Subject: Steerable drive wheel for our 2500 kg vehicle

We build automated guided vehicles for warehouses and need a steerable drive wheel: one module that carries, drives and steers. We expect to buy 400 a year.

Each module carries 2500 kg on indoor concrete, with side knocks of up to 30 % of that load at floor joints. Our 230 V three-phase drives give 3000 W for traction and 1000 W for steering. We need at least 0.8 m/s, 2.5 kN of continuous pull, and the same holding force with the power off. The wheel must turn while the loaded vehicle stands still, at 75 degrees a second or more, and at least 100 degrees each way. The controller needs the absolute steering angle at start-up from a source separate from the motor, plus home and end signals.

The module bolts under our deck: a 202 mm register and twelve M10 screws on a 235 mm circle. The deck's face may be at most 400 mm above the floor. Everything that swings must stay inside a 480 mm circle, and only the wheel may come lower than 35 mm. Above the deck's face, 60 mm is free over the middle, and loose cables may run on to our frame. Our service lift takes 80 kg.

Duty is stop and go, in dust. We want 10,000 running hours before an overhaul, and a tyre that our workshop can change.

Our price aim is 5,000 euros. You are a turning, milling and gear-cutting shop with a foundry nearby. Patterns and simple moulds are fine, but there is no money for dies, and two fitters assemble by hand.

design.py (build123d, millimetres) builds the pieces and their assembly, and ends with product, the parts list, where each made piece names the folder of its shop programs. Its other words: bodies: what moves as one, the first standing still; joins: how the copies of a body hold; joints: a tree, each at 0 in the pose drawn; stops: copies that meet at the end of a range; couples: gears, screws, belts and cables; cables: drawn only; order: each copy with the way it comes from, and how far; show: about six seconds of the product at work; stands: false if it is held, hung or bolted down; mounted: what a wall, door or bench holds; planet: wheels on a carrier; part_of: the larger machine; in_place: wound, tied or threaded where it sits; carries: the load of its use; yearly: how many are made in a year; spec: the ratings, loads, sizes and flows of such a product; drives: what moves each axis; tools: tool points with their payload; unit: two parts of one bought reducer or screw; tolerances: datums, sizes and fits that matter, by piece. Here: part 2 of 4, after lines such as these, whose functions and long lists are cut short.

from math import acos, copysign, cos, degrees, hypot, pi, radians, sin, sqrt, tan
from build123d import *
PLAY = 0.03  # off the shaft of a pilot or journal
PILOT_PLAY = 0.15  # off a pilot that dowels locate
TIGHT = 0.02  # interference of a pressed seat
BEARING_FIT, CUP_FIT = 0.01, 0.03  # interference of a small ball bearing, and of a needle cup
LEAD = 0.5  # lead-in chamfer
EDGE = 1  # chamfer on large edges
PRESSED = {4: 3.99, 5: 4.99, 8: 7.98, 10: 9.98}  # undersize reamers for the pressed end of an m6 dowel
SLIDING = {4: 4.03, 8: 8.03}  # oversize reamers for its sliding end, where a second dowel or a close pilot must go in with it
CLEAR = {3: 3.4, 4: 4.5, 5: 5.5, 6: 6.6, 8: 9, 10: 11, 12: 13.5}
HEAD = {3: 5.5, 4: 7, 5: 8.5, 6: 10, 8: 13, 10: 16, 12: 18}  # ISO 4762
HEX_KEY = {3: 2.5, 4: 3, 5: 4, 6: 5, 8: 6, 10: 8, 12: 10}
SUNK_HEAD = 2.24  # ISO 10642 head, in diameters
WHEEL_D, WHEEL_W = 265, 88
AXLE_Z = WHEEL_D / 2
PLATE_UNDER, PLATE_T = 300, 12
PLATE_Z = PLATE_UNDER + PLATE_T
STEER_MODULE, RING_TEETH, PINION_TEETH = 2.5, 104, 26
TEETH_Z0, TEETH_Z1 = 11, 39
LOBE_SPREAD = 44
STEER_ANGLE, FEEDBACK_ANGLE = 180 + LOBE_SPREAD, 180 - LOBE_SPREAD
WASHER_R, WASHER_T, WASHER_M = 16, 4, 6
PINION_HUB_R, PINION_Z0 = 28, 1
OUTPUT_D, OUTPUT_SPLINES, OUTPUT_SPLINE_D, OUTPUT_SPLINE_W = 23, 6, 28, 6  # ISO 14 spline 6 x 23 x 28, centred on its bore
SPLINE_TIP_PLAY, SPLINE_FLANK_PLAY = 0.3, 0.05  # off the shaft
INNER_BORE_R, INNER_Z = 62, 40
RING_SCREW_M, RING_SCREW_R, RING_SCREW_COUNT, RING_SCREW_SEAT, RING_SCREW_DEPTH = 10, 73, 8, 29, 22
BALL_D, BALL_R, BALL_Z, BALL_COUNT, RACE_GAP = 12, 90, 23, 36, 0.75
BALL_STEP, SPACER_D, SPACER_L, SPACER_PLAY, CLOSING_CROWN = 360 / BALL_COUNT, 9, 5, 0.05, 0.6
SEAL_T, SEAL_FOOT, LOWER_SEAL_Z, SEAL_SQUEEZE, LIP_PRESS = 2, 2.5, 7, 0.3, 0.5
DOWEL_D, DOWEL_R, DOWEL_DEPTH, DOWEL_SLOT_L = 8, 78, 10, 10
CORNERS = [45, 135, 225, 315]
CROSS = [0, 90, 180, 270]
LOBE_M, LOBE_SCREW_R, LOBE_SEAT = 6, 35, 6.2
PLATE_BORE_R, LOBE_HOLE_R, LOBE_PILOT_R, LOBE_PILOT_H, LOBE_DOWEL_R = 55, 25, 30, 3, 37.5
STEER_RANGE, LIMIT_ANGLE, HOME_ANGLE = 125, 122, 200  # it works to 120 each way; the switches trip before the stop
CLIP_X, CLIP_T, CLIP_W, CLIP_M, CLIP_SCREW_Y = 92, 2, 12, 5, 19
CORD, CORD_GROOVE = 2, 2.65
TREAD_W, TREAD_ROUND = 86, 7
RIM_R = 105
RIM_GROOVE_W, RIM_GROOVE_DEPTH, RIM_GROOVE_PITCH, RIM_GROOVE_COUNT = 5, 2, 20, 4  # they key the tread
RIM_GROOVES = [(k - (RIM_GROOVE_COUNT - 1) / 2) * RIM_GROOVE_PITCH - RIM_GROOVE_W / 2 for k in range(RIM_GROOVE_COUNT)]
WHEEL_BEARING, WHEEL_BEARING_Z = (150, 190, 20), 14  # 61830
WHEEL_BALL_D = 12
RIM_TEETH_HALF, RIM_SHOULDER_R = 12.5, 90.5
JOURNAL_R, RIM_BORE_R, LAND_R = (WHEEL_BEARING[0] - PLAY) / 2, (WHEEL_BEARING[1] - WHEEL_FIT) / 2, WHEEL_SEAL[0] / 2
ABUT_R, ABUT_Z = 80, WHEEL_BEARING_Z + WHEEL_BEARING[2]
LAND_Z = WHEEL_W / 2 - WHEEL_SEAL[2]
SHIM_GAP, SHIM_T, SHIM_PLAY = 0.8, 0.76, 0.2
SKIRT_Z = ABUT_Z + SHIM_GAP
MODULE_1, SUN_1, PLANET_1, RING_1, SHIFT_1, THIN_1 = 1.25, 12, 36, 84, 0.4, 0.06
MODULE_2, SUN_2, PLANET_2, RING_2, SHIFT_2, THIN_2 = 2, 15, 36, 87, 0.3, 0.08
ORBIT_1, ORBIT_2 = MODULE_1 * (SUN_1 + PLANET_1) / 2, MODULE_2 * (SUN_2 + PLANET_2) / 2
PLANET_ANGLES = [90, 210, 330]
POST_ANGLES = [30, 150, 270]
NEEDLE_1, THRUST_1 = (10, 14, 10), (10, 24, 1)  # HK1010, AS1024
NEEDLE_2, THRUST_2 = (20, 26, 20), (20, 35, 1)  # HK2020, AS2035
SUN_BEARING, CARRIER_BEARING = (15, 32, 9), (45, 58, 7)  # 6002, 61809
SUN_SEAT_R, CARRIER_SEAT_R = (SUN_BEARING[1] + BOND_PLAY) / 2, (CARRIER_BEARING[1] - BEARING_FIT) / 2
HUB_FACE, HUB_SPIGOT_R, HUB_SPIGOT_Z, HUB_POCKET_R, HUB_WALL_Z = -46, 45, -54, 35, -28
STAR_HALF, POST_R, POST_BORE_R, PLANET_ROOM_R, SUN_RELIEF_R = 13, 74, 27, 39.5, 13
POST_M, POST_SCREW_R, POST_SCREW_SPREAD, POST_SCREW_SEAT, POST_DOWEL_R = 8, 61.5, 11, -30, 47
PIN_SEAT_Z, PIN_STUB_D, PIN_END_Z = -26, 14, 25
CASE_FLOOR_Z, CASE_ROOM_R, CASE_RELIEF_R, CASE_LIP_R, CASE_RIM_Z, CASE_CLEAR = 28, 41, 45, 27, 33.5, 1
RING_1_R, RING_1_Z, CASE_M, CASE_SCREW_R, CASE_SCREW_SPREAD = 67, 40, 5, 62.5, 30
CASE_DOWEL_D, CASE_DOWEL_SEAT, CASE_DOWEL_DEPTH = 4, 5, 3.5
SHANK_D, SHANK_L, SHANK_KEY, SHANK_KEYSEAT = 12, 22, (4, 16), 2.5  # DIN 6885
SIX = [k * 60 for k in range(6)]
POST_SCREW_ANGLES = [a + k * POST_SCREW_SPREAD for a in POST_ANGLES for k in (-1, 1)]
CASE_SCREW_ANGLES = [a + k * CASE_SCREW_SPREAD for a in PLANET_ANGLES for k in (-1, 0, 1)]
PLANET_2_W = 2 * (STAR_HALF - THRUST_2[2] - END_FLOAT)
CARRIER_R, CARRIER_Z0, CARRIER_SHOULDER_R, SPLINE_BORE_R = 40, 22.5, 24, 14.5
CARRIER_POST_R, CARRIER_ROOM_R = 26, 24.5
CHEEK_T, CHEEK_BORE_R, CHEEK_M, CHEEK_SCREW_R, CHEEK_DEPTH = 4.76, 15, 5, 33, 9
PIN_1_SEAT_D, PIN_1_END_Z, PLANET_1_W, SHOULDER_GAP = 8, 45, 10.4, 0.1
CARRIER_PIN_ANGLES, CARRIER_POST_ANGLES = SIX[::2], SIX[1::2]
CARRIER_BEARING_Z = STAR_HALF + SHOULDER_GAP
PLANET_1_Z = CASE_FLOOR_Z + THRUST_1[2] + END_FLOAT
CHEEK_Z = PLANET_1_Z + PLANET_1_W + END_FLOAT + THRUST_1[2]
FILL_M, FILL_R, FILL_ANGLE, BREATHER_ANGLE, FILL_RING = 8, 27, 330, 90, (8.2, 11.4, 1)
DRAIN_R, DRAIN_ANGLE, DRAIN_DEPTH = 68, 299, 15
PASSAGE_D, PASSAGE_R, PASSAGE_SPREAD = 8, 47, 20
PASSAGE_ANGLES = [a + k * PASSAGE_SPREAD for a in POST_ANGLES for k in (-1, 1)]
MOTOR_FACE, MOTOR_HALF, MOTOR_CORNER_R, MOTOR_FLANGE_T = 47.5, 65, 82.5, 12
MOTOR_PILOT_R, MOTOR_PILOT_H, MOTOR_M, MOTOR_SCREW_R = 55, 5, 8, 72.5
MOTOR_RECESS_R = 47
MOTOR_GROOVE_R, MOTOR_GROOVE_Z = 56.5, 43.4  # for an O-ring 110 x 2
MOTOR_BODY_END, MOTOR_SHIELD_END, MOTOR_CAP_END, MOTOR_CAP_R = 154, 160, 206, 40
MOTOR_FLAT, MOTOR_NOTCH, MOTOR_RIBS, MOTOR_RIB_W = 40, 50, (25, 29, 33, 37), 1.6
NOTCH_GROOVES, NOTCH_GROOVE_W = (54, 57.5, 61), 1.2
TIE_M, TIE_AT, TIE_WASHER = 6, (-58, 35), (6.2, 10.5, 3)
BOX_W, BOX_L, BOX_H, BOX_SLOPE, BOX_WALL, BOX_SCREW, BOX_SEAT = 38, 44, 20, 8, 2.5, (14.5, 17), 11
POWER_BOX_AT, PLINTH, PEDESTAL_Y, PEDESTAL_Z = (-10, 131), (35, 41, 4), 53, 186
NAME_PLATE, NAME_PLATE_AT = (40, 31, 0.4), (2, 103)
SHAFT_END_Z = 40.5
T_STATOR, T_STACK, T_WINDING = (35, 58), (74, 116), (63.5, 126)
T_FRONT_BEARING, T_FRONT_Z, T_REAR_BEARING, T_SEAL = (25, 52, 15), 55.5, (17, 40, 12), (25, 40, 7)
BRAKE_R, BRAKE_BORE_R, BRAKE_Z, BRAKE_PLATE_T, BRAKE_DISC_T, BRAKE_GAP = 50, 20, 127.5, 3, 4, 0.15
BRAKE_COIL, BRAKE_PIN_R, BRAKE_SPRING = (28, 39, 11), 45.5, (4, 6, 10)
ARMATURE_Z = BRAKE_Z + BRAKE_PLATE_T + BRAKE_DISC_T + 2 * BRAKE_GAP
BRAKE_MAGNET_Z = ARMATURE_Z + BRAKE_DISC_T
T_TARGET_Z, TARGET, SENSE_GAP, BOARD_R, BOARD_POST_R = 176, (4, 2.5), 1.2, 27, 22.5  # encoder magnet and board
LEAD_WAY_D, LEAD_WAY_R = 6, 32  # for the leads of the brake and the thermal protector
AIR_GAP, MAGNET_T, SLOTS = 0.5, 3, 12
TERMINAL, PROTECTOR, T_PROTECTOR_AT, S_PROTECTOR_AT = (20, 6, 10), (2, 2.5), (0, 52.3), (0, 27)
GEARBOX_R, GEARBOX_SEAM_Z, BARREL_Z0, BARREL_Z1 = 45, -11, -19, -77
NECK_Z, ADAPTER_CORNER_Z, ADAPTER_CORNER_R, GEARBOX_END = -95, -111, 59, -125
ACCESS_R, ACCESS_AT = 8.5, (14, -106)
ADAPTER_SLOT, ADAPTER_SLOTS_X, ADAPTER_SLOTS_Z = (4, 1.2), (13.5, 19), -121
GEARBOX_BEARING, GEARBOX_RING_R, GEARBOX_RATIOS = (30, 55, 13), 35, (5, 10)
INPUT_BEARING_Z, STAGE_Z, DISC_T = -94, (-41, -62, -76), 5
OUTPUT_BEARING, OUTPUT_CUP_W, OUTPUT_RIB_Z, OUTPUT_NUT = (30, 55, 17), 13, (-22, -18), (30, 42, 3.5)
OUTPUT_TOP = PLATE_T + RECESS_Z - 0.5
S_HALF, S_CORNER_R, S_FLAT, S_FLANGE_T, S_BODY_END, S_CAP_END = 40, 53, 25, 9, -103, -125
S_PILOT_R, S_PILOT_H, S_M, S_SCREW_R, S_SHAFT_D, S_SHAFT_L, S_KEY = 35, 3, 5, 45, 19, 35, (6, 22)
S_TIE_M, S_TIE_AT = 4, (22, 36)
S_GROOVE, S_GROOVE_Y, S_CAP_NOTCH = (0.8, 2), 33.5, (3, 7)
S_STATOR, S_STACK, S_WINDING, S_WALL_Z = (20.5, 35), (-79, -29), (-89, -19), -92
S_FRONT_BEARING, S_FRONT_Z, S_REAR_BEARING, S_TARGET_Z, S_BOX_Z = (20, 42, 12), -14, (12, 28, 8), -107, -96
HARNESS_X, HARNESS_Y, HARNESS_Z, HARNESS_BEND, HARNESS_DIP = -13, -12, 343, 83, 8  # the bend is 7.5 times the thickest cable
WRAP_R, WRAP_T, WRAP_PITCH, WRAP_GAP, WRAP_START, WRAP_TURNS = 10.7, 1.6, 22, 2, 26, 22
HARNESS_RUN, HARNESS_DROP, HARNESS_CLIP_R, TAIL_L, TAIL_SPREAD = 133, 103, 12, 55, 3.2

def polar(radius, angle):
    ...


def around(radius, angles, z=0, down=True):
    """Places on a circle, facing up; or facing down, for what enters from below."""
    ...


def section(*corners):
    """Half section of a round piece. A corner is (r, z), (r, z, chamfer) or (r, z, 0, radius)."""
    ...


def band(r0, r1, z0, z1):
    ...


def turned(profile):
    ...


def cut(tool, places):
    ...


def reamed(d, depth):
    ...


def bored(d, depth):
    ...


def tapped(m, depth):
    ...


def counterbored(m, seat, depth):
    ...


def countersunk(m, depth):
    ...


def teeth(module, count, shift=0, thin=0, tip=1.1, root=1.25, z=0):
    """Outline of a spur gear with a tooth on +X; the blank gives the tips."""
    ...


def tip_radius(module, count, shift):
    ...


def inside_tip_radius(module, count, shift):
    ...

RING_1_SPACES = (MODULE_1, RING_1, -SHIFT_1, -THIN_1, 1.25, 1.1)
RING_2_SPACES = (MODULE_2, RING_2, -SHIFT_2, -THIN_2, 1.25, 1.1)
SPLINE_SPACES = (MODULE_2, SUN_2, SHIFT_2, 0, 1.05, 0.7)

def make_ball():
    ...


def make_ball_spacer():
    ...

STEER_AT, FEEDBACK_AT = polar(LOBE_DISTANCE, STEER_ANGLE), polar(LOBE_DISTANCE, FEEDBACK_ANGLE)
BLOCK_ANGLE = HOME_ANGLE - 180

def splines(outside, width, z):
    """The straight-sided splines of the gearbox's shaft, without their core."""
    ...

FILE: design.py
def gear_case_section():
    """The carrier's bearing lies between a lip and the hub's posts; the floor is relieved under the orbiting thrust washers."""
    seat, lip, room, relief = CARRIER_SEAT_R, CARRIER_BEARING_Z + CARRIER_BEARING[2], CARRIER_Z0 - CASE_CLEAR, CASE_FLOOR_Z - CASE_CLEAR
    return section((seat, STAR_HALF, LEAD), (JOURNAL_R, STAR_HALF, EDGE), (JOURNAL_R, CASE_RIM_Z, LEAD), (RING_1_R, CASE_RIM_Z, LEAD), (RING_1_R, CASE_FLOOR_Z),
                   (CASE_RELIEF_R, CASE_FLOOR_Z), (CASE_RELIEF_R, relief), (CASE_ROOM_R, relief, LEAD), (CASE_ROOM_R, room), (CASE_LIP_R, room), (CASE_LIP_R, lip), (seat, lip))


def make_gear_case():
    thick = CASE_FLOOR_Z - STAR_HALF
    with BuildPart() as part:
        revolve(gear_case_section(), Axis.Z)
        cut(bored(PIN_STUB_D, thick), around(ORBIT_2, PLANET_ANGLES, CASE_FLOOR_Z))
        cut(bored(POST_M, thick), around(POST_SCREW_R, POST_SCREW_ANGLES, CASE_FLOOR_Z))
        cut(bored(CASE_M, thick), around(CASE_SCREW_R, CASE_SCREW_ANGLES, CASE_FLOOR_Z))
        cut(bored(PASSAGE_D, thick), around(PASSAGE_R, PASSAGE_ANGLES, CASE_FLOOR_Z))
        # Blind, so that no dowel walks into the gears
        cut(reamed(SLIDING[DOWEL_D], DOWEL_DEPTH), around(POST_DOWEL_R, POST_ANGLES[:2], STAR_HALF, down=False))
        cut(reamed(PRESSED[CASE_DOWEL_D], CASE_DOWEL_SEAT), around(CASE_SCREW_R, POST_ANGLES[:2], CASE_FLOOR_Z))
    return part.part


def first_ring_gear_section():
    bore, outside = inside_tip_radius(MODULE_1, RING_1, SHIFT_1), RING_1_R - PILOT_PLAY / 2
    return section((bore, CASE_FLOOR_Z, LEAD), (outside, CASE_FLOOR_Z, LEAD), (outside, RING_1_Z, LEAD), (bore, RING_1_Z, LEAD))


def make_first_ring_gear():
    with BuildPart() as part:
        revolve(first_ring_gear_section(), Axis.Z)
        extrude(teeth(*RING_1_SPACES), RING_1_Z + 1, mode=Mode.SUBTRACT)
        cut(bored(CLEAR[CASE_M], RING_1_Z - CASE_FLOOR_Z), around(CASE_SCREW_R, CASE_SCREW_ANGLES, RING_1_Z))
        cut(bored(SLIDING[CASE_DOWEL_D], RING_1_Z - CASE_FLOOR_Z), around(CASE_SCREW_R, POST_ANGLES[:2], RING_1_Z))
    return part.part


def make_bearing_shim():
    """Centred on the first ring gear, between the wheel bearing's inner ring and the motor flange."""
    with BuildPart() as part:
        with BuildSketch():
            Circle(ABUT_R)
            Circle(RING_1_R + SHIM_PLAY, mode=Mode.SUBTRACT)
        extrude(amount=SHIM_T)
    return part.part


def motor_flange_section():
    return section((RING_1_R, SKIRT_Z, LEAD), (ABUT_R, SKIRT_Z), (ABUT_R, LAND_Z), (LAND_R, LAND_Z), (LAND_R, MOTOR_FACE, 1.5),
                   (MOTOR_PILOT_R, MOTOR_FACE, LEAD), (MOTOR_PILOT_R, RING_1_Z), (RING_1_R, RING_1_Z))


def make_motor_flange():
    with BuildPart() as part:
        revolve(motor_flange_section(), Axis.Z)
        revolve(band(MOTOR_PILOT_R, MOTOR_GROOVE_R, MOTOR_GROOVE_Z, MOTOR_GROOVE_Z + CORD_GROOVE), Axis.Z, mode=Mode.SUBTRACT)
        cut(countersunk(CASE_M, MOTOR_FACE - RING_1_Z), around(CASE_SCREW_R, CASE_SCREW_ANGLES, MOTOR_FACE))
        cut(bored(MOTOR_M, MOTOR_FACE - SKIRT_Z), around(MOTOR_SCREW_R, CORNERS, MOTOR_FACE))
        cut(reamed(SLIDING[CASE_DOWEL_D], CASE_DOWEL_DEPTH), around(CASE_SCREW_R, POST_ANGLES[:2], RING_1_Z, down=False))
    return part.part


def planet_carrier_section():
    hub, top = (CARRIER_BEARING[0] + TIGHT) / 2, CARRIER_BEARING_Z + CARRIER_BEARING[2]
    return section((SPLINE_BORE_R, CARRIER_BEARING_Z, LEAD), (hub, CARRIER_BEARING_Z, LEAD), (hub, top), (CARRIER_SHOULDER_R, top), (CARRIER_SHOULDER_R, CARRIER_Z0),
                   (CARRIER_R, CARRIER_Z0, LEAD), (CARRIER_R, CHEEK_Z, LEAD), (CARRIER_POST_R, CHEEK_Z, LEAD), (CARRIER_POST_R, CASE_FLOOR_Z), (SPLINE_BORE_R, CASE_FLOOR_Z, LEAD))


def make_planet_carrier():
    with BuildPart() as part:
        revolve(planet_carrier_section(), Axis.Z)
        extrude(teeth(*SPLINE_SPACES), CASE_FLOOR_Z + 1, mode=Mode.SUBTRACT)
        cut(bored(2 * CARRIER_ROOM_R, CHEEK_Z - CASE_FLOOR_Z), around(ORBIT_1, CARRIER_PIN_ANGLES, CHEEK_Z))
        cut(bored(PIN_1_SEAT_D, CASE_FLOOR_Z - CARRIER_Z0), around(ORBIT_1, CARRIER_PIN_ANGLES, CASE_FLOOR_Z))
        cut(tapped(CHEEK_M, CHEEK_DEPTH), around(CHEEK_SCREW_R, CARRIER_POST_ANGLES, CHEEK_Z))
    return part.part


def cheek_outline():
    with BuildSketch() as sketch:
        Circle(CARRIER_R)
        Circle(CHEEK_BORE_R, mode=Mode.SUBTRACT)
    return sketch.sketch


def make_carrier_cheek():
    with BuildPart() as part:
        extrude(cheek_outline(), CHEEK_T)
        cut(bored(PIN_1_SEAT_D, CHEEK_T), around(ORBIT_1, CARRIER_PIN_ANGLES, CHEEK_T))
        cut(countersunk(CHEEK_M, CHEEK_T), around(CHEEK_SCREW_R, CARRIER_POST_ANGLES, CHEEK_T))
    return part.part


def first_sun_section():
    tip, shank, z0, end = tip_radius(MODULE_1, SUN_1, SHIFT_1), (SHANK_D - PLAY) / 2, PLANET_1_Z - LEAD, SHAFT_END_Z + SHANK_L
    return section((0, z0), (tip, z0, LEAD), (tip, SHAFT_END_Z), (shank, SHAFT_END_Z), (shank, end, LEAD), (0, end))


def keyseat(key, r, z):
    """Seat of a round-ended key in a shaft along z; its floor lies r from the axis, on +X."""
    with BuildPart() as part:
        with BuildSketch(Plane.YZ.offset(r)):
            with Locations((0, z)):
                SlotOverall(key[1], key[0], rotation=90)
        extrude(amount=key[0])
    return part.part


def make_first_sun():
    with BuildPart() as part:
        revolve(first_sun_section(), Axis.Z)
        extrude(teeth(MODULE_1, SUN_1, SHIFT_1, THIN_1), SHAFT_END_Z + SHANK_L + 1, mode=Mode.INTERSECT)
        add(keyseat(SHANK_KEY, SHANK_D / 2 - SHANK_KEYSEAT, SHAFT_END_Z + SHANK_L / 2), mode=Mode.SUBTRACT)
    return part.part


def second_sun_section():
    tip, journal, z0, end = tip_radius(MODULE_2, SUN_2, SHIFT_2), (SUN_BEARING[0] + BEARING_FIT) / 2, -STAR_HALF - SUN_BEARING[2], CASE_FLOOR_Z - LEAD
    return section((0, z0), (journal, z0, LEAD), (journal, -STAR_HALF), (journal + 2, -STAR_HALF), (journal + 2, 1 - STAR_HALF), (tip, 1 - STAR_HALF, LEAD), (tip, end, EDGE), (0, end))


def make_second_sun():
    """Its teeth run on into the planet carrier as a spline."""
    with BuildPart() as part:
        revolve(second_sun_section(), Axis.Z)
        extrude(teeth(MODULE_2, SUN_2, SHIFT_2, THIN_2), CASE_FLOOR_Z, both=True, mode=Mode.INTERSECT)
    return part.part


def planet_section(module, count, shift, needle, width):
    tip, bore = tip_radius(module, count, -shift), (needle[1] - CUP_FIT) / 2
    return section((bore, 0, 0.3), (tip, 0, LEAD), (tip, width, LEAD), (bore, width, 0.3))


def first_planet_section():
    return planet_section(MODULE_1, PLANET_1, SHIFT_1, NEEDLE_1, PLANET_1_W)


def make_first_planet():
    with BuildPart() as part:
        revolve(first_planet_section(), Axis.Z)
        extrude(teeth(MODULE_1, PLANET_1, -SHIFT_1, THIN_1, z=-1), PLANET_1_W + 2, mode=Mode.INTERSECT)
    return part.part


def second_planet_section():
    return planet_section(MODULE_2, PLANET_2, SHIFT_2, NEEDLE_2, PLANET_2_W)


def make_second_planet():
    with BuildPart() as part:
        revolve(second_planet_section(), Axis.Z)
        extrude(teeth(MODULE_2, PLANET_2, -SHIFT_2, THIN_2, z=-1), PLANET_2_W + 2, mode=Mode.INTERSECT)
    return part.part


def first_pin_section():
    """Its two shoulders are shut in between the carrier and the cheek."""
    seat, journal, stub, shoulder = (PIN_1_SEAT_D + TIGHT) / 2, (NEEDLE_1[0] - PLAY) / 2, (PIN_1_SEAT_D - PLAY) / 2, CHEEK_Z - SHOULDER_GAP
    return section((0, CARRIER_Z0), (seat, CARRIER_Z0, LEAD), (seat, CASE_FLOOR_Z), (journal, CASE_FLOOR_Z), (journal, shoulder, 0.3),
                   (stub, shoulder), (stub, PIN_1_END_Z, LEAD), (0, PIN_1_END_Z))


def make_first_pin():
    with BuildPart() as part:
        revolve(first_pin_section(), Axis.Z)
    return part.part


def second_pin_section():
    seat, journal, stub = (NEEDLE_2[0] + TIGHT) / 2, (NEEDLE_2[0] - PLAY) / 2, (PIN_STUB_D - PLAY) / 2
    return section((0, PIN_SEAT_Z), (seat, PIN_SEAT_Z, EDGE), (seat, -STAR_HALF), (journal, -STAR_HALF), (journal, STAR_HALF, LEAD),
                   (stub, STAR_HALF), (stub, PIN_END_Z, EDGE), (0, PIN_END_Z))


def make_second_pin():
    with BuildPart() as part:
        revolve(second_pin_section(), Axis.Z)
    return part.part


def rim_section():
    tips, half = inside_tip_radius(MODULE_2, RING_2, SHIFT_2), WHEEL_W / 2
    side = [(RIM_R, half, LEAD), (RIM_BORE_R, half, EDGE), (RIM_BORE_R, WHEEL_BEARING_Z), (RIM_SHOULDER_R, WHEEL_BEARING_Z), (RIM_SHOULDER_R, RIM_TEETH_HALF), (tips, RIM_TEETH_HALF, LEAD)]
    return section(*side, *[(r, -z, *edge) for r, z, *edge in side[::-1]])


def rim_groove(z):
    return band(RIM_R - RIM_GROOVE_DEPTH, RIM_R, z, z + RIM_GROOVE_W)


def make_rim():
    with BuildPart() as part:
        revolve(rim_section(), Axis.Z)
        for z in RIM_GROOVES:
            revolve(rim_groove(z), Axis.Z, mode=Mode.SUBTRACT)
        extrude(teeth(*RING_2_SPACES), WHEEL_BEARING_Z, both=True, mode=Mode.SUBTRACT)
    return part.part


def tread_section():
    foot, crown = WHEEL_W / 2 - LEAD, TREAD_W / 2
    return section((RIM_R, -foot), (AXLE_Z, -crown, 0, TREAD_ROUND), (AXLE_Z, crown, 0, TREAD_ROUND), (RIM_R, foot))


def make_tread():
    with BuildPart() as part:
        revolve(tread_section(), Axis.Z)
        for z in RIM_GROOVES:
            revolve(rim_groove(z), Axis.Z)
    return part.part


# Standard parts


def hex_socket(across, depth):
    with BuildPart() as part:
        with BuildSketch():
            RegularPolygon(across / 2, 6, major_radius=False)
        extrude(amount=-depth)
    return part.part


def make_socket_screw(m, length):
    with BuildPart() as part:
        revolve(section((0, -length), (m / 2, -length, min(0.6, 0.12 * m)), (m / 2, 0), (HEAD[m] / 2, 0), (HEAD[m] / 2, m, m / 10), (0, m)), Axis.Z)
        cut(hex_socket(HEX_KEY[m], 0.55 * m), [(0, 0, m)])
    return part.part


def make_countersunk_screw(m, length):
    head = SUNK_HEAD * m / 2
    with BuildPart() as part:
        revolve(section((0, -length), (m / 2, -length, 0.1 * m), (m / 2, m / 2 - head), (head, 0), (0, 0)), Axis.Z)
        cut(hex_socket(HEX_KEY[m - 1], 0.44 * m), [(0, 0, 0)])
    return part.part


def make_button_screw(m, length):
    head, high = 0.95 * m, 0.55 * m
    with BuildPart() as part:
        with BuildSketch(Plane.XZ):
            with BuildLine():
                Polyline((0.38 * m, high), (0, high), (0, -length), (m / 2 - 0.6, -length), (m / 2, 0.6 - length), (m / 2, 0), (head, 0), (head, 0.08 * m))
                RadiusArc((head, 0.08 * m), (0.38 * m, high), -m)
            make_face()
        revolve(axis=Axis.Z)
        cut(hex_socket(HEX_KEY[m - 1], 0.33 * m), [(0, 0, high)])
    return part.part


def make_set_screw(m, length):
    with BuildPart() as part:
        revolve(section((0, -length), (m / 2, -length, 0.6), (m / 2, 0), (0, 0)), Axis.Z)
        cut(hex_socket(m / 2, 0.39 * length), [(0, 0, 0)])
    return part.part


def make_nut(m, across, high):
    with BuildPart() as part:
        with BuildSketch():
            RegularPolygon(across / 2, 6, major_radius=False)
            Circle(m / 2, mode=Mode.SUBTRACT)
        extrude(amount=high)
    return part.part


def make_dowel(d, length):
    return turned(section((0, 0), (d / 2, 0, d / 10), (d / 2, length, d / 10), (0, length)))


def make_sleeve(bore, outside, width):
    """Needle cup, washer, sealing ring or fitted coil spring; needles and coils are left out"""
    return turned(band(bore / 2, outside / 2, 0, width))


def make_inner_race(bore, outside, width):
    """A ball bearing is two plain rings; its balls and cage count with the outer one"""
    split_r = (bore + 0.32 * (outside - bore)) / 2
    return turned(section((bore / 2, 0, 0.3), (split_r, 0), (split_r, width), (bore / 2, width, 0.3)))


def make_outer_race(bore, outside, width):
    split_r = (bore + 0.32 * (outside - bore)) / 2 + 0.1
    return turned(section((split_r, 0), (outside / 2, 0, 0.3), (outside / 2, width, 0.3), (split_r, width)))


def make_wheel_bearing_inner():
    bore, outside, width = WHEEL_BEARING
    with BuildPart() as part:
        add(make_inner_race(*WHEEL_BEARING))
        with Locations((0, 0, width / 2)):
            Torus((bore + outside) / 4, WHEEL_BALL_D / 2 + 2 * PLAY, mode=Mode.SUBTRACT)
    return part.part


def make_wheel_bearing_outer():
    """Its row of balls is one ring, which runs in the inner ring's groove"""
    bore, outside, width = WHEEL_BEARING
    with BuildPart() as part:
        add(make_outer_race(*WHEEL_BEARING))
        with Locations((0, 0, width / 2)):
            Torus((bore + outside) / 4, WHEEL_BALL_D / 2)
    return part.part


def make_taper_cone(bore, outside, width):
    """The inner ring of a taper roller bearing, small end on z = 0; its rollers and cage count with it"""
    r, small, large = bore / 2, outside / 2 - 5.1, outside / 2 - 2.2
    return turned(section((r, 0, 0.3), (r + 4, 0), (r + 4, 1), (small, 1), (large, OUTPUT_CUP_W), (r + 7, width), (r, width, 0.3)))


def make_taper_cup(outside):
    r = outside / 2
    return turned(section((r - 5.25, 0), (r, 0, 0.3), (r, OUTPUT_CUP_W, 0.3), (r - 2.1, OUTPUT_CUP_W)))


def make_breather():
    """Its valve is left out"""
    with BuildPart() as part:
        revolve(section((1.5, -8), (FILL_M / 2, -8, 0.6), (FILL_M / 2, 0), (6, 0), (6, 10, EDGE), (1.5, 10)), Axis.Z)
        cut(hex_socket(5, 4), [(0, 0, 10)])
    return part.part


def make_lip_seal(bore, outside, width):
    """DIN 3760 A, with its back on z = width and its lip toward the grease; its oversize rubber rim is drawn as pressed in"""
    lip, r = bore / 2 - 0.15, outside / 2
    return turned(section((r, 0, LEAD), (r, width), (lip + 1.5, width), (lip + 1.5, width / 2), (lip, 2.2), (lip, 1.8), (lip + 1.5, 0.8), (lip + 3.5, 0.8),
                          (lip + 3.5, width - 2), (r - 2, width - 2), (r - 2, 0)))


def make_o_ring(bore):
    with BuildPart() as part:
        Torus((bore + CORD) / 2, CORD / 2)
    return part.part


def make_key(key):
    return keyseat(key, 0, 0)


# Parts of the bought motors and gearbox


def slot_sketch(stator, z):
    bore, outside = stator
    r0, r1, tooth = bore + 2, outside - (outside - bore) / 4, bore / 8
    half = [r * tan(radians(180 / SLOTS)) - tooth for r in (r0, r1)]
    with BuildSketch(Plane.XY.offset(z)) as sketch:
        with PolarLocations(0, SLOTS):
            Polygon((r0, -half[0]), (r1, -half[1]), (r1, half[1]), (r0, half[0]), align=None)
    return sketch.sketch


def make_stator(stator, stack):
    with BuildPart() as part:
        revolve(band(*stator, *stack), Axis.Z)
        extrude(slot_sketch(stator, stack[0]), stack[1] - stack[0], mode=Mode.SUBTRACT)
    return part.part


def make_winding(stator, stack, ends):
    r0, r1 = stator[0] + 1.5, stator[1] - 2.5
    with BuildPart() as part:
        extrude(slot_sketch(stator, stack[0]), stack[1] - stack[0])
        for face, end in zip(stack, ends):
            revolve(section((r0, face), (r1, face), (r1, end, 0, 3), (r0, end, 0, 3)), Axis.Z)
    return part.part


def rotor_radius(stator):
    return stator[0] - AIR_GAP - MAGNET_T


def make_magnets(stator, stack):
    return turned(band(rotor_radius(stator), stator[0] - AIR_GAP, *stack))


def make_encoder_magnet():
    return turned(band(0, TARGET[0], 0, TARGET[1]))


def make_encoder_board():
    """Its angle sensor faces -z, on z = 0; the socket for the lead is on the back."""
    with BuildPart() as part:
        Box(5, 5, 1, align=(Align.CENTER, Align.CENTER, Align.MIN))
        revolve(band(0, BOARD_R, 1, 2.6), Axis.Z)
        for at, size in (((0, 15, 2.6), (14, 6, 5)), ((-8, -6, 2.6), (7, 7, 1.2)), ((9, -7, 2.6), (5, 4, 1.6))):
            with Locations(at):
                Box(*size, align=(Align.CENTER, Align.CENTER, Align.MIN))
    return part.part


def frame_square(half, corner_r, z):
    with BuildSketch(Plane.XY.offset(z)) as sketch:
        Rectangle(2 * half, 2 * half)
        Circle(corner_r, mode=Mode.INTERSECT)
    return sketch.sketch


def traction_profile(z, ribs):
    """Square frame with its corners cut away for the fixing screws; the two sides are ribbed."""
    with BuildSketch(Plane.XY.offset(z)) as sketch:
        RectangleRounded(2 * MOTOR_HALF, 2 * MOTOR_HALF, 1)
        with PolarLocations(0, 4):
            Polygon((MOTOR_FLAT, MOTOR_NOTCH), (MOTOR_NOTCH, MOTOR_FLAT), (MOTOR_HALF, MOTOR_FLAT), (MOTOR_HALF, MOTOR_HALF), (MOTOR_FLAT, MOTOR_HALF), align=None, mode=Mode.SUBTRACT)
        chamfer([v for v in sketch.vertices() if max(abs(v.X), abs(v.Y)) > MOTOR_HALF - 0.01], 1.5)
        if ribs:
            with Locations(*[(i * MOTOR_HALF, j * y) for i in (-1, 1) for j in (-1, 1) for y in MOTOR_RIBS]):
                Rectangle(2 * MOTOR_RIB_W, MOTOR_RIB_W, mode=Mode.SUBTRACT)
            with Locations(*[(i * MOTOR_FLAT, j * y) for i in (-1, 1) for j in (-1, 1) for y in NOTCH_GROOVES]):
                Rectangle(NOTCH_GROOVE_W, NOTCH_GROOVE_W, mode=Mode.SUBTRACT)
    return sketch.sketch


MOTOR_BODY_Z = MOTOR_FACE + MOTOR_FLANGE_T
TIE_NUT_Z, TIE_NUT = MOTOR_FACE + 2, (10, 5)
TIE_HEAD_Z = MOTOR_SHIELD_END + TIE_WASHER[2]
TIE_PLACES = [Rot(0, 0, a) * Pos(*TIE_AT) for a in CROSS]
POWER_BOX = Location(Plane((POWER_BOX_AT[0], MOTOR_HALF + PLINTH[2], POWER_BOX_AT[1]), x_dir=(0, 0, 1), z_dir=(0, 1, 0)))
SIGNAL_BOX = Location(Plane((0, PEDESTAL_Y, PEDESTAL_Z), x_dir=(0, 0, 1), z_dir=(0, 1, 0)))
BOX_SCREWS = [Pos(i * BOX_SCREW[0], j * BOX_SCREW[1], BOX_SEAT) for i in (-1, 1) for j in (-1, 1)]
POWER_CABLE_D, STEER_CABLE_D, SIGNAL_CABLE_D, FEEDBACK_CABLE_D, SWITCH_CABLE_D = 11, 8, 6, 5, 3
OUTLET_Z, OUTLET_WALL = 7.5, BOX_WALL + 1  # cable axis over the foot of an outlet box, and the wall that it passes
GROMMET_T, GROMMET_COLLAR, GROMMET_L = 1, 1.8, 5
STEER_OUTLETS = ((-5, STEER_CABLE_D), (6, SIGNAL_CABLE_D))


def make_traction_front_shield():
    pilot, nose, seat = MOTOR_PILOT_R - PLAY / 2, MOTOR_FACE - MOTOR_PILOT_H, T_FRONT_BEARING[1] / 2
    end = T_FRONT_Z + T_FRONT_BEARING[2]
    with BuildPart() as part:
        extrude(frame_square(MOTOR_HALF, MOTOR_CORNER_R, MOTOR_FACE), MOTOR_FLANGE_T)
        revolve(section((MOTOR_RECESS_R, nose), (pilot, nose, LEAD), (pilot, MOTOR_FACE), (MOTOR_RECESS_R, MOTOR_FACE)), Axis.Z)
        revolve(band(0, T_STATOR[1], MOTOR_BODY_Z, MOTOR_BODY_Z + 3), Axis.Z)
        revolve(band(0, seat + 5, MOTOR_BODY_Z, end), Axis.Z)
        revolve(section((0, nose), (T_SEAL[1] / 2, nose), (T_SEAL[1] / 2, T_FRONT_Z), (seat, T_FRONT_Z), (seat, end), (0, end)), Axis.Z, mode=Mode.SUBTRACT)
        cut(bored(CLEAR[MOTOR_M], MOTOR_FLANGE_T), around(MOTOR_SCREW_R, CORNERS, MOTOR_BODY_Z))
        cut(bored(TIE_M, MOTOR_BODY_Z - TIE_NUT_Z), [p * Pos(Z=MOTOR_BODY_Z) for p in TIE_PLACES])
        with Locations(*[p * Pos(-2, 0, TIE_NUT_Z) for p in TIE_PLACES]):
            Box(TIE_NUT[0] + 6, TIE_NUT[0], TIE_NUT[1], align=(Align.CENTER, Align.CENTER, Align.MIN), mode=Mode.SUBTRACT)
    return part.part


def make_traction_housing():
    with BuildPart() as part:
        extrude(traction_profile(MOTOR_BODY_Z, ribs=True), MOTOR_BODY_END - MOTOR_BODY_Z)
        with BuildSketch(Plane(POWER_BOX)):
            RectangleRounded(*PLINTH[:2], 2)
        extrude(amount=-PLINTH[2])
        revolve(band(0, T_STATOR[1], MOTOR_BODY_Z, MOTOR_BODY_END), Axis.Z, mode=Mode.SUBTRACT)
        cut(bored(TIE_M, MOTOR_BODY_END - MOTOR_BODY_Z), [p * Pos(Z=MOTOR_BODY_END) for p in TIE_PLACES])
        cut(bored(BOX_W - 8, 20 + PLINTH[2]), [POWER_BOX])
        cut(bored(3, 5), [POWER_BOX * p * Pos(Z=-BOX_SEAT) for p in BOX_SCREWS])
    return part.part


def make_traction_rear_shield():
    seat, end = T_REAR_BEARING[1] / 2, MOTOR_BODY_END + T_REAR_BEARING[2]
    with BuildPart() as part:
        extrude(traction_profile(MOTOR_BODY_END, ribs=False), MOTOR_SHIELD_END - MOTOR_BODY_END)
        revolve(band(0, seat + 5, MOTOR_SHIELD_END, end + 2), Axis.Z)
        revolve(section((0, MOTOR_BODY_END), (seat, MOTOR_BODY_END), (seat, end), (seat - 3, end), (seat - 3, end + 2), (0, end + 2)), Axis.Z, mode=Mode.SUBTRACT)
        with Locations(*around(BOARD_POST_R, POST_ANGLES, end + 2)):
            Cylinder(2, T_TARGET_Z + TARGET[1] + SENSE_GAP + 1 - end - 2, align=(Align.CENTER, Align.CENTER, Align.MIN))
        cut(bored(TIE_M, MOTOR_SHIELD_END - MOTOR_BODY_END), [p * Pos(Z=MOTOR_SHIELD_END) for p in TIE_PLACES])
        cut(bored(LEAD_WAY_D, MOTOR_SHIELD_END - MOTOR_BODY_END), [(0, LEAD_WAY_R, MOTOR_SHIELD_END)])
    return part.part


def make_traction_cap():
    with BuildPart() as part:
        revolve(section((0, MOTOR_SHIELD_END), (MOTOR_CAP_R, MOTOR_SHIELD_END), (MOTOR_CAP_R, MOTOR_CAP_END, 0, 2.5), (0, MOTOR_CAP_END)), Axis.Z)
        with Locations(SIGNAL_BOX):
            Box(BOX_W + 1, BOX_L, PEDESTAL_Y / 2, align=(Align.CENTER, Align.CENTER, Align.MAX))
        revolve(band(0, MOTOR_CAP_R - 3, MOTOR_SHIELD_END, MOTOR_CAP_END - 3), Axis.Z, mode=Mode.SUBTRACT)
        cut(bored(BOX_W - 8, PEDESTAL_Y / 2), [SIGNAL_BOX])
        cut(bored(3, 5), [SIGNAL_BOX * p * Pos(Z=-BOX_SEAT) for p in BOX_SCREWS])
    return part.part


def make_outlet_box(*outlets):
    """A hipped lid; each outlet is (x, cable diameter) in its +y wall."""
    with BuildPart() as part:
        with BuildSketch():
            RectangleRounded(BOX_W, BOX_L, 3)
        extrude(amount=BOX_H - BOX_SLOPE)
        with BuildSketch(Plane.XY.offset(BOX_H - BOX_SLOPE)):
            RectangleRounded(BOX_W, BOX_L, 3)
        with BuildSketch(Plane.XY.offset(BOX_H)):
            RectangleRounded(BOX_W - 2 * BOX_SLOPE, BOX_L - 2 * BOX_SLOPE, 1)
        loft(ruled=True)
        Box(BOX_W - 2 * BOX_SLOPE, BOX_L - 2 * OUTLET_WALL, BOX_H - 5, align=(Align.CENTER, Align.CENTER, Align.MIN), mode=Mode.SUBTRACT)
        cut(bored(8, BOX_H - BOX_SEAT), [p * Pos(Z=BOX_H - BOX_SEAT) for p in BOX_SCREWS])
        cut(bored(3, BOX_SEAT), BOX_SCREWS)
        for x, d in outlets:
            cut(bored(d + 2 * GROMMET_T, BOX_SLOPE), [outlet_place(x)])
    return part.part


def outlet_place(x):
    return Location((x, BOX_L / 2, OUTLET_Z), (-90, 0, 0))

def make_grommet(d):
    """Moulded on the cable's jacket, which it seals and holds in the box's wall; z points out of the box."""
    r, neck, collar = d / 2, d / 2 + GROMMET_T, d / 2 + GROMMET_COLLAR
    inside = -OUTLET_WALL - GROMMET_COLLAR
    return turned(section((r, inside), (collar, inside), (collar, -OUTLET_WALL), (neck, -OUTLET_WALL), (neck, 0), (collar, 0), (collar, GROMMET_COLLAR), (neck, GROMMET_L), (r, GROMMET_L)))


def make_terminal():
    """Hangs under the roof of an outlet box; the cable ends on its +y face."""
    with BuildPart() as part:
        with Locations((0, BOX_L / 4, BOX_H - 5)):
            Box(*TERMINAL, align=(Align.CENTER, Align.MAX, Align.MAX))
    return part.part


def make_thermal_protector():
    with BuildPart() as part:
        Cylinder(*PROTECTOR, align=(Align.CENTER, Align.CENTER, Align.MIN))
    return part.part


def make_name_plate():
    with BuildPart() as part:
        with BuildSketch():
            RectangleRounded(*NAME_PLATE[:2], 2)
        extrude(amount=NAME_PLATE[2])
    return part.part


def make_traction_rotor():
    front, rear, core = T_FRONT_BEARING[0] / 2, T_REAR_BEARING[0] / 2, rotor_radius(T_STATOR)
    shoulder, end, bore = T_FRONT_Z + T_FRONT_BEARING[2], MOTOR_BODY_END + T_REAR_BEARING[2], SHAFT_END_Z + SHANK_L + 2
    with BuildPart() as part:
        revolve(section((SHANK_D / 2, SHAFT_END_Z), (front, SHAFT_END_Z, LEAD), (front, shoulder), (front + 3, shoulder), (front + 3, T_STACK[0]), (core, T_STACK[0]),
                        (core, T_STACK[1]), (front + 3, T_STACK[1]), (front + 3, BRAKE_Z), (rear + 2, BRAKE_Z), (rear + 2, MOTOR_BODY_END), (rear, MOTOR_BODY_END),
                        (rear, end), (TARGET[0], end), (TARGET[0], T_TARGET_Z), (0, T_TARGET_Z), (0, bore), (SHANK_D / 2, bore)), Axis.Z)
        with Locations((0, 0, SHAFT_END_Z)):
            Box(SHANK_D / 2 + 1.8, SHANK_KEY[0], SHANK_L, align=(Align.MIN, Align.CENTER, Align.MIN), mode=Mode.SUBTRACT)
    return part.part


def make_brake_plate():
    with BuildPart() as part:
        revolve(band(BRAKE_BORE_R, BRAKE_R, BRAKE_Z, BRAKE_Z + BRAKE_PLATE_T), Axis.Z)
        with Locations(*around(BRAKE_PIN_R, PLANET_ANGLES, BRAKE_Z)):
            Cylinder(3, BRAKE_MAGNET_Z - BRAKE_Z, align=(Align.CENTER, Align.CENTER, Align.MIN))
    return part.part


def make_brake_disc():
    bore, hub, z0 = T_REAR_BEARING[0] / 2 + 2, BRAKE_BORE_R - 3, BRAKE_Z + BRAKE_PLATE_T + BRAKE_GAP
    return turned(section((bore, BRAKE_Z), (hub, BRAKE_Z), (hub, z0), (BRAKE_PIN_R - 4, z0), (BRAKE_PIN_R - 4, z0 + BRAKE_DISC_T), (hub, z0 + BRAKE_DISC_T), (hub, BRAKE_MAGNET_Z), (bore, BRAKE_MAGNET_Z)))


def make_brake_armature():
    with BuildPart() as part:
        revolve(band(BRAKE_BORE_R, BRAKE_R, ARMATURE_Z, BRAKE_MAGNET_Z), Axis.Z)
        cut(bored(6.2, BRAKE_DISC_T), around(BRAKE_PIN_R, PLANET_ANGLES, BRAKE_MAGNET_Z))
    return part.part


def make_brake_coil():
    return turned(band(*BRAKE_COIL[:2], BRAKE_MAGNET_Z + 0.5, BRAKE_MAGNET_Z + BRAKE_COIL[2]))


def make_brake_magnet():
    with BuildPart() as part:
        revolve(band(BRAKE_BORE_R - 3, BRAKE_R, BRAKE_MAGNET_Z, MOTOR_BODY_END), Axis.Z)
        revolve(band(0, BRAKE_BORE_R, BRAKE_MAGNET_Z, BRAKE_MAGNET_Z + BRAKE_COIL[2]), Axis.Z, mode=Mode.SUBTRACT)
        revolve(band(*BRAKE_COIL[:2], BRAKE_MAGNET_Z, BRAKE_MAGNET_Z + BRAKE_COIL[2]), Axis.Z, mode=Mode.SUBTRACT)
        cut(bored(BRAKE_SPRING[1] + 0.3, BRAKE_SPRING[2]), around(BRAKE_PIN_R, SIX, BRAKE_MAGNET_Z, down=False))
        with Locations((0, LEAD_WAY_R - LEAD_WAY_D / 2, BRAKE_MAGNET_Z + BRAKE_COIL[2])):
            Box(LEAD_WAY_D, BRAKE_R, BRAKE_COIL[2], align=(Align.CENTER, Align.MIN, Align.MIN), mode=Mode.SUBTRACT)
    return part.part


OUTPUT_FOOT, OUTPUT_NUT_Z = OUTPUT_RIB_Z[0] - OUTPUT_BEARING[2], OUTPUT_RIB_Z[1] + OUTPUT_BEARING[2]
OUTPUT_BEARINGS = [Pos(Z=OUTPUT_RIB_Z[1]), Location((0, 0, OUTPUT_RIB_Z[0]), (180, 0, 0))]


def make_gearbox_flange():
    pilot, seat, (low, high) = LOBE_PILOT_R - PLAY / 2, OUTPUT_BEARING[1] / 2, OUTPUT_RIB_Z
    with BuildPart() as part:
        revolve(section((seat, LOBE_PILOT_H), (pilot, LOBE_PILOT_H, LEAD), (pilot, 0), (GEARBOX_R, 0, EDGE), (GEARBOX_R, BARREL_Z0), (GEARBOX_RING_R, BARREL_Z0),
                        (GEARBOX_RING_R, OUTPUT_FOOT), (seat, OUTPUT_FOOT), (seat, low), (seat - 3, low), (seat - 3, high), (seat, high)), Axis.Z)
        revolve(band(GEARBOX_R - 0.4, GEARBOX_R, GEARBOX_SEAM_Z, GEARBOX_SEAM_Z + 0.6), Axis.Z, mode=Mode.SUBTRACT)
        cut(tapped(LOBE_M, 12), around(LOBE_SCREW_R, CROSS))
        cut(reamed(SLIDING[DOWEL_D], DOWEL_DEPTH), around(LOBE_DOWEL_R, [LOBE_SPREAD]))
    return part.part


def make_output_seal():
    """Its lip presses on the preloading nut; it is drawn unbent"""
    lip, r, low, top = OUTPUT_NUT[1] / 2 - LIP_PRESS, OUTPUT_BEARING[1] / 2, OUTPUT_NUT_Z + LEAD, LOBE_PILOT_H
    return turned(section((r, low), (r, top), (lip + 2, top), (lip, low + 1), (lip, low + 0.3), (lip + 1, low + 0.3), (lip + 2.5, top - 1), (r - 1.5, top - 1), (r - 1.5, low)))


def make_gearbox_barrel():
    """The ring gear of both stages."""
    return turned(band(GEARBOX_RING_R, GEARBOX_R, BARREL_Z1, BARREL_Z0))


ACCESS = Location((ACCESS_AT[0], -GEARBOX_R, ACCESS_AT[1]), (90, 0, 0))


def make_gearbox_adapter():
    seat, pocket = GEARBOX_BEARING[1] / 2, GEARBOX_END + S_PILOT_H + 1
    with BuildPart() as part:
        revolve(section((seat - 4, BARREL_Z1), (GEARBOX_R - 0.1, BARREL_Z1), (GEARBOX_R - 0.1, NECK_Z), (ADAPTER_CORNER_R, ADAPTER_CORNER_Z), (ADAPTER_CORNER_R, GEARBOX_END, LEAD),
                        (S_PILOT_R, GEARBOX_END, LEAD), (S_PILOT_R, pocket), (seat, pocket), (seat, INPUT_BEARING_Z + GEARBOX_BEARING[2]), (seat - 4, INPUT_BEARING_Z + GEARBOX_BEARING[2])), Axis.Z)
        Box(2 * GEARBOX_R, 2 * GEARBOX_R, -2 * GEARBOX_END, mode=Mode.INTERSECT)
        cut(bored(2 * ACCESS_R, GEARBOX_R - 10), [ACCESS])
        with BuildSketch(Plane.XZ.offset(GEARBOX_R)):
            with Locations(*[(x, ADAPTER_SLOTS_Z) for x in ADAPTER_SLOTS_X]):
                SlotOverall(*ADAPTER_SLOT)
        extrude(amount=-ADAPTER_SLOT[1], mode=Mode.SUBTRACT)
        cut(tapped(S_M, 10), around(S_SCREW_R, CORNERS, GEARBOX_END, down=False))
    return part.part


def make_access_plug():
    return turned(section((0, -4), (ACCESS_R, -4), (ACCESS_R, 0.8, 0, 0.6), (0, 0.8)))


def carrier_with_planets(top, bottom, ratio):
    """A carrier disc with its three planets under it, as plain rollers just inside their pitch circles"""
    sun = GEARBOX_RING_R / (ratio - 1)
    revolve(band(0, GEARBOX_RING_R - 2, top - DISC_T, top), Axis.Z)
    with Locations(*around((GEARBOX_RING_R + sun) / 2, PLANET_ANGLES, bottom + 1)):
        Cylinder((GEARBOX_RING_R - sun) / 2 - 0.3, top - bottom - 2, align=(Align.CENTER, Align.CENTER, Align.MIN))


def make_gearbox_output():
    journal, core, tip, shoulder = OUTPUT_BEARING[0] / 2, (OUTPUT_D - PLAY) / 2, (OUTPUT_SPLINE_D - SPLINE_TIP_PLAY) / 2, PLATE_T + PINION_Z0
    with BuildPart() as part:
        extrude(splines(2 * tip, OUTPUT_SPLINE_W - SPLINE_FLANK_PLAY, shoulder), OUTPUT_TOP - shoulder)
        revolve(section((0, shoulder), (tip + 1, shoulder), (tip + 1, OUTPUT_TOP, EDGE + 1), (0, OUTPUT_TOP)), Axis.Z, mode=Mode.INTERSECT)
        revolve(section((0, STAGE_Z[0]), (journal + 3, STAGE_Z[0]), (journal + 3, OUTPUT_FOOT), (journal, OUTPUT_FOOT), (journal, shoulder, LEAD), (core, shoulder),
                        (core, OUTPUT_TOP, LEAD), (0, OUTPUT_TOP)), Axis.Z)
        carrier_with_planets(*STAGE_Z[:2], GEARBOX_RATIOS[0])
        cut(tapped(WASHER_M, 16), [(0, 0, OUTPUT_TOP)])
    return part.part


def make_gearbox_carrier():
    with BuildPart() as part:
        revolve(band(0, GEARBOX_RING_R / (GEARBOX_RATIOS[0] - 1), STAGE_Z[1], STAGE_Z[0] - DISC_T - 0.1), Axis.Z)
        carrier_with_planets(*STAGE_Z[1:], GEARBOX_RATIOS[1])
    return part.part


def make_gearbox_input():
    """The first sun on a slit clamping hub for the motor's keyed shaft."""
    sun, journal, top = GEARBOX_RING_R / (GEARBOX_RATIOS[1] - 1), GEARBOX_BEARING[0] / 2, STAGE_Z[1] - DISC_T - 0.1
    end, deep = GEARBOX_END + 8, GEARBOX_END + S_SHAFT_L + 1
    with BuildPart() as part:
        revolve(section((0, top), (sun, top), (sun, BARREL_Z1 - 2), (journal, BARREL_Z1 - 2), (journal, INPUT_BEARING_Z), (journal + 3, INPUT_BEARING_Z), (journal + 3, INPUT_BEARING_Z - 4),
                        (journal + 7, INPUT_BEARING_Z - 4), (journal + 7, end), (S_SHAFT_D / 2, end, LEAD), (S_SHAFT_D / 2, deep), (0, deep)), Axis.Z)
        with Locations((0, 0, end)):
            Box(S_SHAFT_D / 2 + 2.8, S_KEY[0], deep - end, align=(Align.MAX, Align.CENTER, Align.MIN), mode=Mode.SUBTRACT)
            Box(journal + 8, 1.5, INPUT_BEARING_Z - 4 - end, align=(Align.MIN, Align.CENTER, Align.MIN), mode=Mode.SUBTRACT)
        cut(counterbored(LOBE_M, GEARBOX_R - 6, GEARBOX_R), [ACCESS])
        cut(bored(LOBE_M, 20), [ACCESS * Pos(Z=-GEARBOX_R)])
    return part.part


def steering_profile(half, z):
    with BuildSketch(Plane.XY.offset(z)) as sketch:
        Rectangle(2 * half, 2 * half)
        with GridLocations(2 * (S_FLAT + half / 2), 2 * (S_FLAT + half / 2), 2, 2):
            RectangleRounded(half, half, 8, mode=Mode.SUBTRACT)
        fillet([v for v in sketch.vertices() if max(abs(v.X), abs(v.Y)) > half - 0.01], 1.5)
    return sketch.sketch


S_TIES = [Rot(0, 0, a) * Pos(k * S_TIE_AT[0], S_TIE_AT[1], S_BODY_END) for a in CROSS for k in (-1, 1)]
STEER_BOX = Location(Plane((0, S_HALF, S_BOX_Z), x_dir=(-1, 0, 0), z_dir=(0, 1, 0)))


def make_steering_front_shield():
    pilot, seat, top = S_PILOT_R - PLAY / 2, S_FRONT_BEARING[1] / 2, S_FRONT_Z + S_FRONT_BEARING[2]
    with BuildPart() as part:
        extrude(frame_square(S_HALF, S_CORNER_R, 0), -S_FLANGE_T)
        revolve(section((0, 0), (pilot, 0), (pilot, S_PILOT_H, LEAD), (0, S_PILOT_H)), Axis.Z)
        revolve(band(0, S_STATOR[1], S_FRONT_Z, -S_FLANGE_T), Axis.Z)
        revolve(section((0, S_FRONT_Z), (seat, S_FRONT_Z), (seat, top), (seat - 4, top), (seat - 4, 0), (S_FRONT_BEARING[0] / 2 + 0.2, 0), (S_FRONT_BEARING[0] / 2 + 0.2, S_PILOT_H), (0, S_PILOT_H)),
                Axis.Z, mode=Mode.SUBTRACT)
        cut(bored(CLEAR[S_M], S_FLANGE_T), around(S_SCREW_R, CORNERS))
    return part.part


def make_steering_housing():
    seat, floor = S_REAR_BEARING[1] / 2, S_WALL_Z - S_REAR_BEARING[2]
    with BuildPart() as part:
        extrude(steering_profile(S_HALF, -S_FLANGE_T), S_BODY_END + S_FLANGE_T)
        with Locations(*[Rot(0, 0, a) * Pos(S_FLAT, S_GROOVE_Y, S_BODY_END) for a in CROSS]):
            Box(2 * S_GROOVE[0], S_GROOVE[1], -S_BODY_END, align=(Align.CENTER, Align.CENTER, Align.MIN), mode=Mode.SUBTRACT)
        revolve(section((0, 0), (S_STATOR[1], 0), (S_STATOR[1], S_WALL_Z), (seat, S_WALL_Z), (seat, floor), (seat - 3, floor), (seat - 3, S_BODY_END), (0, S_BODY_END)), Axis.Z, mode=Mode.SUBTRACT)
        with Locations(*around(BOARD_POST_R, PLANET_ANGLES, S_BODY_END)):
            Cylinder(2, S_BODY_END - S_TARGET_Z + TARGET[1] + SENSE_GAP + 1, align=(Align.CENTER, Align.CENTER, Align.MAX))
        cut(bored(S_TIE_M, 12), [p * Rot(180, 0, 0) for p in S_TIES])
        cut(bored(14, 8), [STEER_BOX * Pos(Y=11)])
        cut(bored(3, 5), [STEER_BOX * p * Pos(Z=-BOX_SEAT) for p in BOX_SCREWS])
    return part.part


def make_steering_cap():
    with BuildPart() as part:
        extrude(steering_profile(S_HALF, S_BODY_END), S_CAP_END - S_BODY_END)
        chamfer(part.faces().sort_by(Axis.Z)[0].edges(), EDGE)
        revolve(band(0, BOARD_R + 4, S_CAP_END + 3, S_BODY_END), Axis.Z, mode=Mode.SUBTRACT)
        cut(bored(HEAD[S_TIE_M] + 5, S_TIE_M + 1), S_TIES)
        cut(bored(HEAD[S_TIE_M] + 5, S_BODY_END - S_CAP_END), S_TIES[1::2])
        with Locations((0, -S_HALF, S_CAP_END)):
            Cone(S_CAP_NOTCH[0], 0.5, S_CAP_NOTCH[1], align=(Align.CENTER, Align.CENTER, Align.MIN), mode=Mode.SUBTRACT)
        cut(bored(12, 12), [STEER_BOX * Pos(Y=-15)])
        cut(bored(3, 5), [STEER_BOX * p * Pos(Z=-BOX_SEAT) for p in BOX_SCREWS])
    return part.part


def make_steering_rotor():
    front, rear, core, r = S_FRONT_BEARING[0] / 2, S_REAR_BEARING[0] / 2, rotor_radius(S_STATOR), S_SHAFT_D / 2
    with BuildPart() as part:
        revolve(section((0, S_SHAFT_L), (r, S_SHAFT_L, EDGE), (r, S_PILOT_H + 1), (front, S_PILOT_H + 1), (front, S_FRONT_Z), (front + 2, S_FRONT_Z), (front + 2, S_STACK[1]), (core, S_STACK[1]),
                        (core, S_STACK[0]), (rear + 2, S_STACK[0]), (rear + 2, S_WALL_Z), (rear, S_WALL_Z), (rear, S_TARGET_Z), (0, S_TARGET_Z)), Axis.Z)
        add(keyseat(S_KEY, r - 3.5, S_SHAFT_L - 14), rotation=(0, 0, 180))
    return part.part


# Harness


def harness_frame(along):
    """The plane across the bundle, that far along it: a bend over the ring, a falling straight, and a bend down to the clip and the plugs."""
    first = radians(90 + HARNESS_DIP) * HARNESS_BEND
    second = radians(90 - HARNESS_DIP) * HARNESS_BEND
    run = min(max(along - first, 0), HARNESS_RUN)
    turn = (min(along, first) + min(max(along - first - HARNESS_RUN, 0), second)) / HARNESS_BEND
    y = HARNESS_Y + HARNESS_BEND * (1 - cos(turn)) + run * cos(radians(HARNESS_DIP))
    z = HARNESS_Z + HARNESS_BEND * sin(turn) - run * sin(radians(HARNESS_DIP)) - max(along - first - HARNESS_RUN - second, 0)
    return Plane((HARNESS_X, y, z), x_dir=(1, 0, 0), z_dir=(0, sin(turn), cos(turn)))


HARNESS_L = pi * HARNESS_BEND + HARNESS_RUN + HARNESS_DROP  # to the clip on the vehicle
WRAP_END = WRAP_START + (WRAP_TURNS + 1) * WRAP_PITCH
HARNESS_CLIP = Location(Plane(harness_frame(HARNESS_L).origin, x_dir=(0, 0, 1), z_dir=(0, 1, 0))) * Pos(Z=HARNESS_CLIP_R + CLIP_T - 0.5)


def plug_place(seat):
    return Location(harness_frame(WRAP_END + TAIL_L)) * Pos(TAIL_SPREAD * seat[0], TAIL_SPREAD * seat[1])


def make_spiral_wrap():
    steps, half = 12, (WRAP_PITCH - WRAP_GAP) / 2

    def edge(radius, offset):
        return Edge.make_spline([harness_frame(WRAP_START + half + offset + k * WRAP_PITCH / steps).from_local_coords(polar(radius, -k * 360 / steps))
                                 for k in range(WRAP_TURNS * steps + 1)], parameters=list(range(WRAP_TURNS * steps + 1)))

    rails = [edge(WRAP_R + t, k * half) for t, k in ((0, -1), (0, 1), (WRAP_T, 1), (WRAP_T, -1))]
    sides = [Face.make_surface_from_curves(a, b) for a, b in zip(rails, rails[1:] + rails[:1])]
    ends = [Face.make_surface(Wire.make_polygon([rail @ end for rail in rails])) for end in (0, 1)]
    with BuildPart() as part:
        add(Solid(Shell(sides + ends)).fix())
    return part.part


def make_cable_plug(thread_d, across, length):
    """Its boot grips and seals one cable's jacket on z = 0; a keyway clocks it in its socket. Contacts are left out"""
    r, nose = across / 2, length - thread_d / 2
    with BuildPart() as part:
        revolve(section((0, 0), (across / 3, 0), (r - 1, length / 3), (r - 1, length / 2), (r, length / 2, LEAD), (r, nose, LEAD), (thread_d / 2, nose),
                        (thread_d / 2, length, LEAD), (0, length)), Axis.Z)
        with Locations((thread_d / 2, 0, nose)):
            Box(2, 1.5, thread_d, align=(Align.CENTER, Align.CENTER, Align.MIN), mode=Mode.SUBTRACT)
    return part.part


# Places

AXLE = Location(Plane((0, 0, AXLE_Z), x_dir=(0, 1, 0), z_dir=(1, 0, 0)))
DECK = Pos(Z=PLATE_Z)
FLIP = Rot(180, 0, 0)
GEARBOX = Pos(*STEER_AT, PLATE_UNDER)
DIAGONAL = Rot(0, 0, 45)
STEER_MOTOR = GEARBOX * Pos(Z=GEARBOX_END) * DIAGONAL
FEEDBACK = Pos(*FEEDBACK_AT, PLATE_UNDER)
STRIKER = DECK * Pos(Z=TEETH_Z0) * Rot(0, 0, HOME_ANGLE) * FLIP
LOADING_HOLE = DECK * Location(Plane((-INNER_BORE_R, 0, BALL_Z), x_dir=(0, -1, 0), z_dir=(-1, 0, 0)))
BLOCK = DECK * Rot(0, 0, BLOCK_ANGLE)
BALL_ANGLES = [(k + 1 - BALL_COUNT / 2) * BALL_STEP for k in range(BALL_COUNT)]  # the last ball lies at the loading hole
SPACER_ANGLES = [a + BALL_STEP / 2 for a in BALL_ANGLES[:-2]]
CLOSING_ANGLES = [BALL_STEP / 2 - 180, 180 - BALL_STEP / 2]
BETWEEN_BALLS = Pos(polar(BALL_R, BALL_STEP / 2)[0], 0, BALL_Z)


def meshed(direction, count, mate_count, mate_turn=0):
    """The turn of a gear that stands in that direction from its mate."""
    return Rot(0, 0, direction + 180 + 180 / count + (direction - mate_turn) * mate_count / count)


STEER_TURN, FEEDBACK_TURN = (meshed(a, PINION_TEETH, RING_TEETH) for a in (STEER_ANGLE, FEEDBACK_ANGLE))
SUN_2_TURN, SUN_1_TURN, RIM_TURN = 90, 90 + 180 / SUN_1, 90 + 180 / RING_2
FIRST_PINS = [AXLE * p for p in around(ORBIT_1, PLANET_ANGLES)]
SECOND_PINS = [AXLE * p for p in around(ORBIT_2, PLANET_ANGLES)]
ROTOR = AXLE * Rot(0, 0, SUN_1_TURN)
CARRIER = AXLE * Rot(0, 0, SUN_2_TURN)
FILL, BREATHER = (AXLE * p for p in around(FILL_R, [FILL_ANGLE, BREATHER_ANGLE], HUB_WALL_Z, down=False))
DRAIN = AXLE * around(DRAIN_R, [DRAIN_ANGLE], HUB_FACE, down=False)[0]
STEER_OUTLET = STEER_MOTOR * STEER_BOX

if __name__ == "__main__":
    ball, spacer, ring_screw, lobe_screw = make_ball(), make_ball_spacer(), make_socket_screw(RING_SCREW_M, 60), make_socket_screw(LOBE_M, 16)
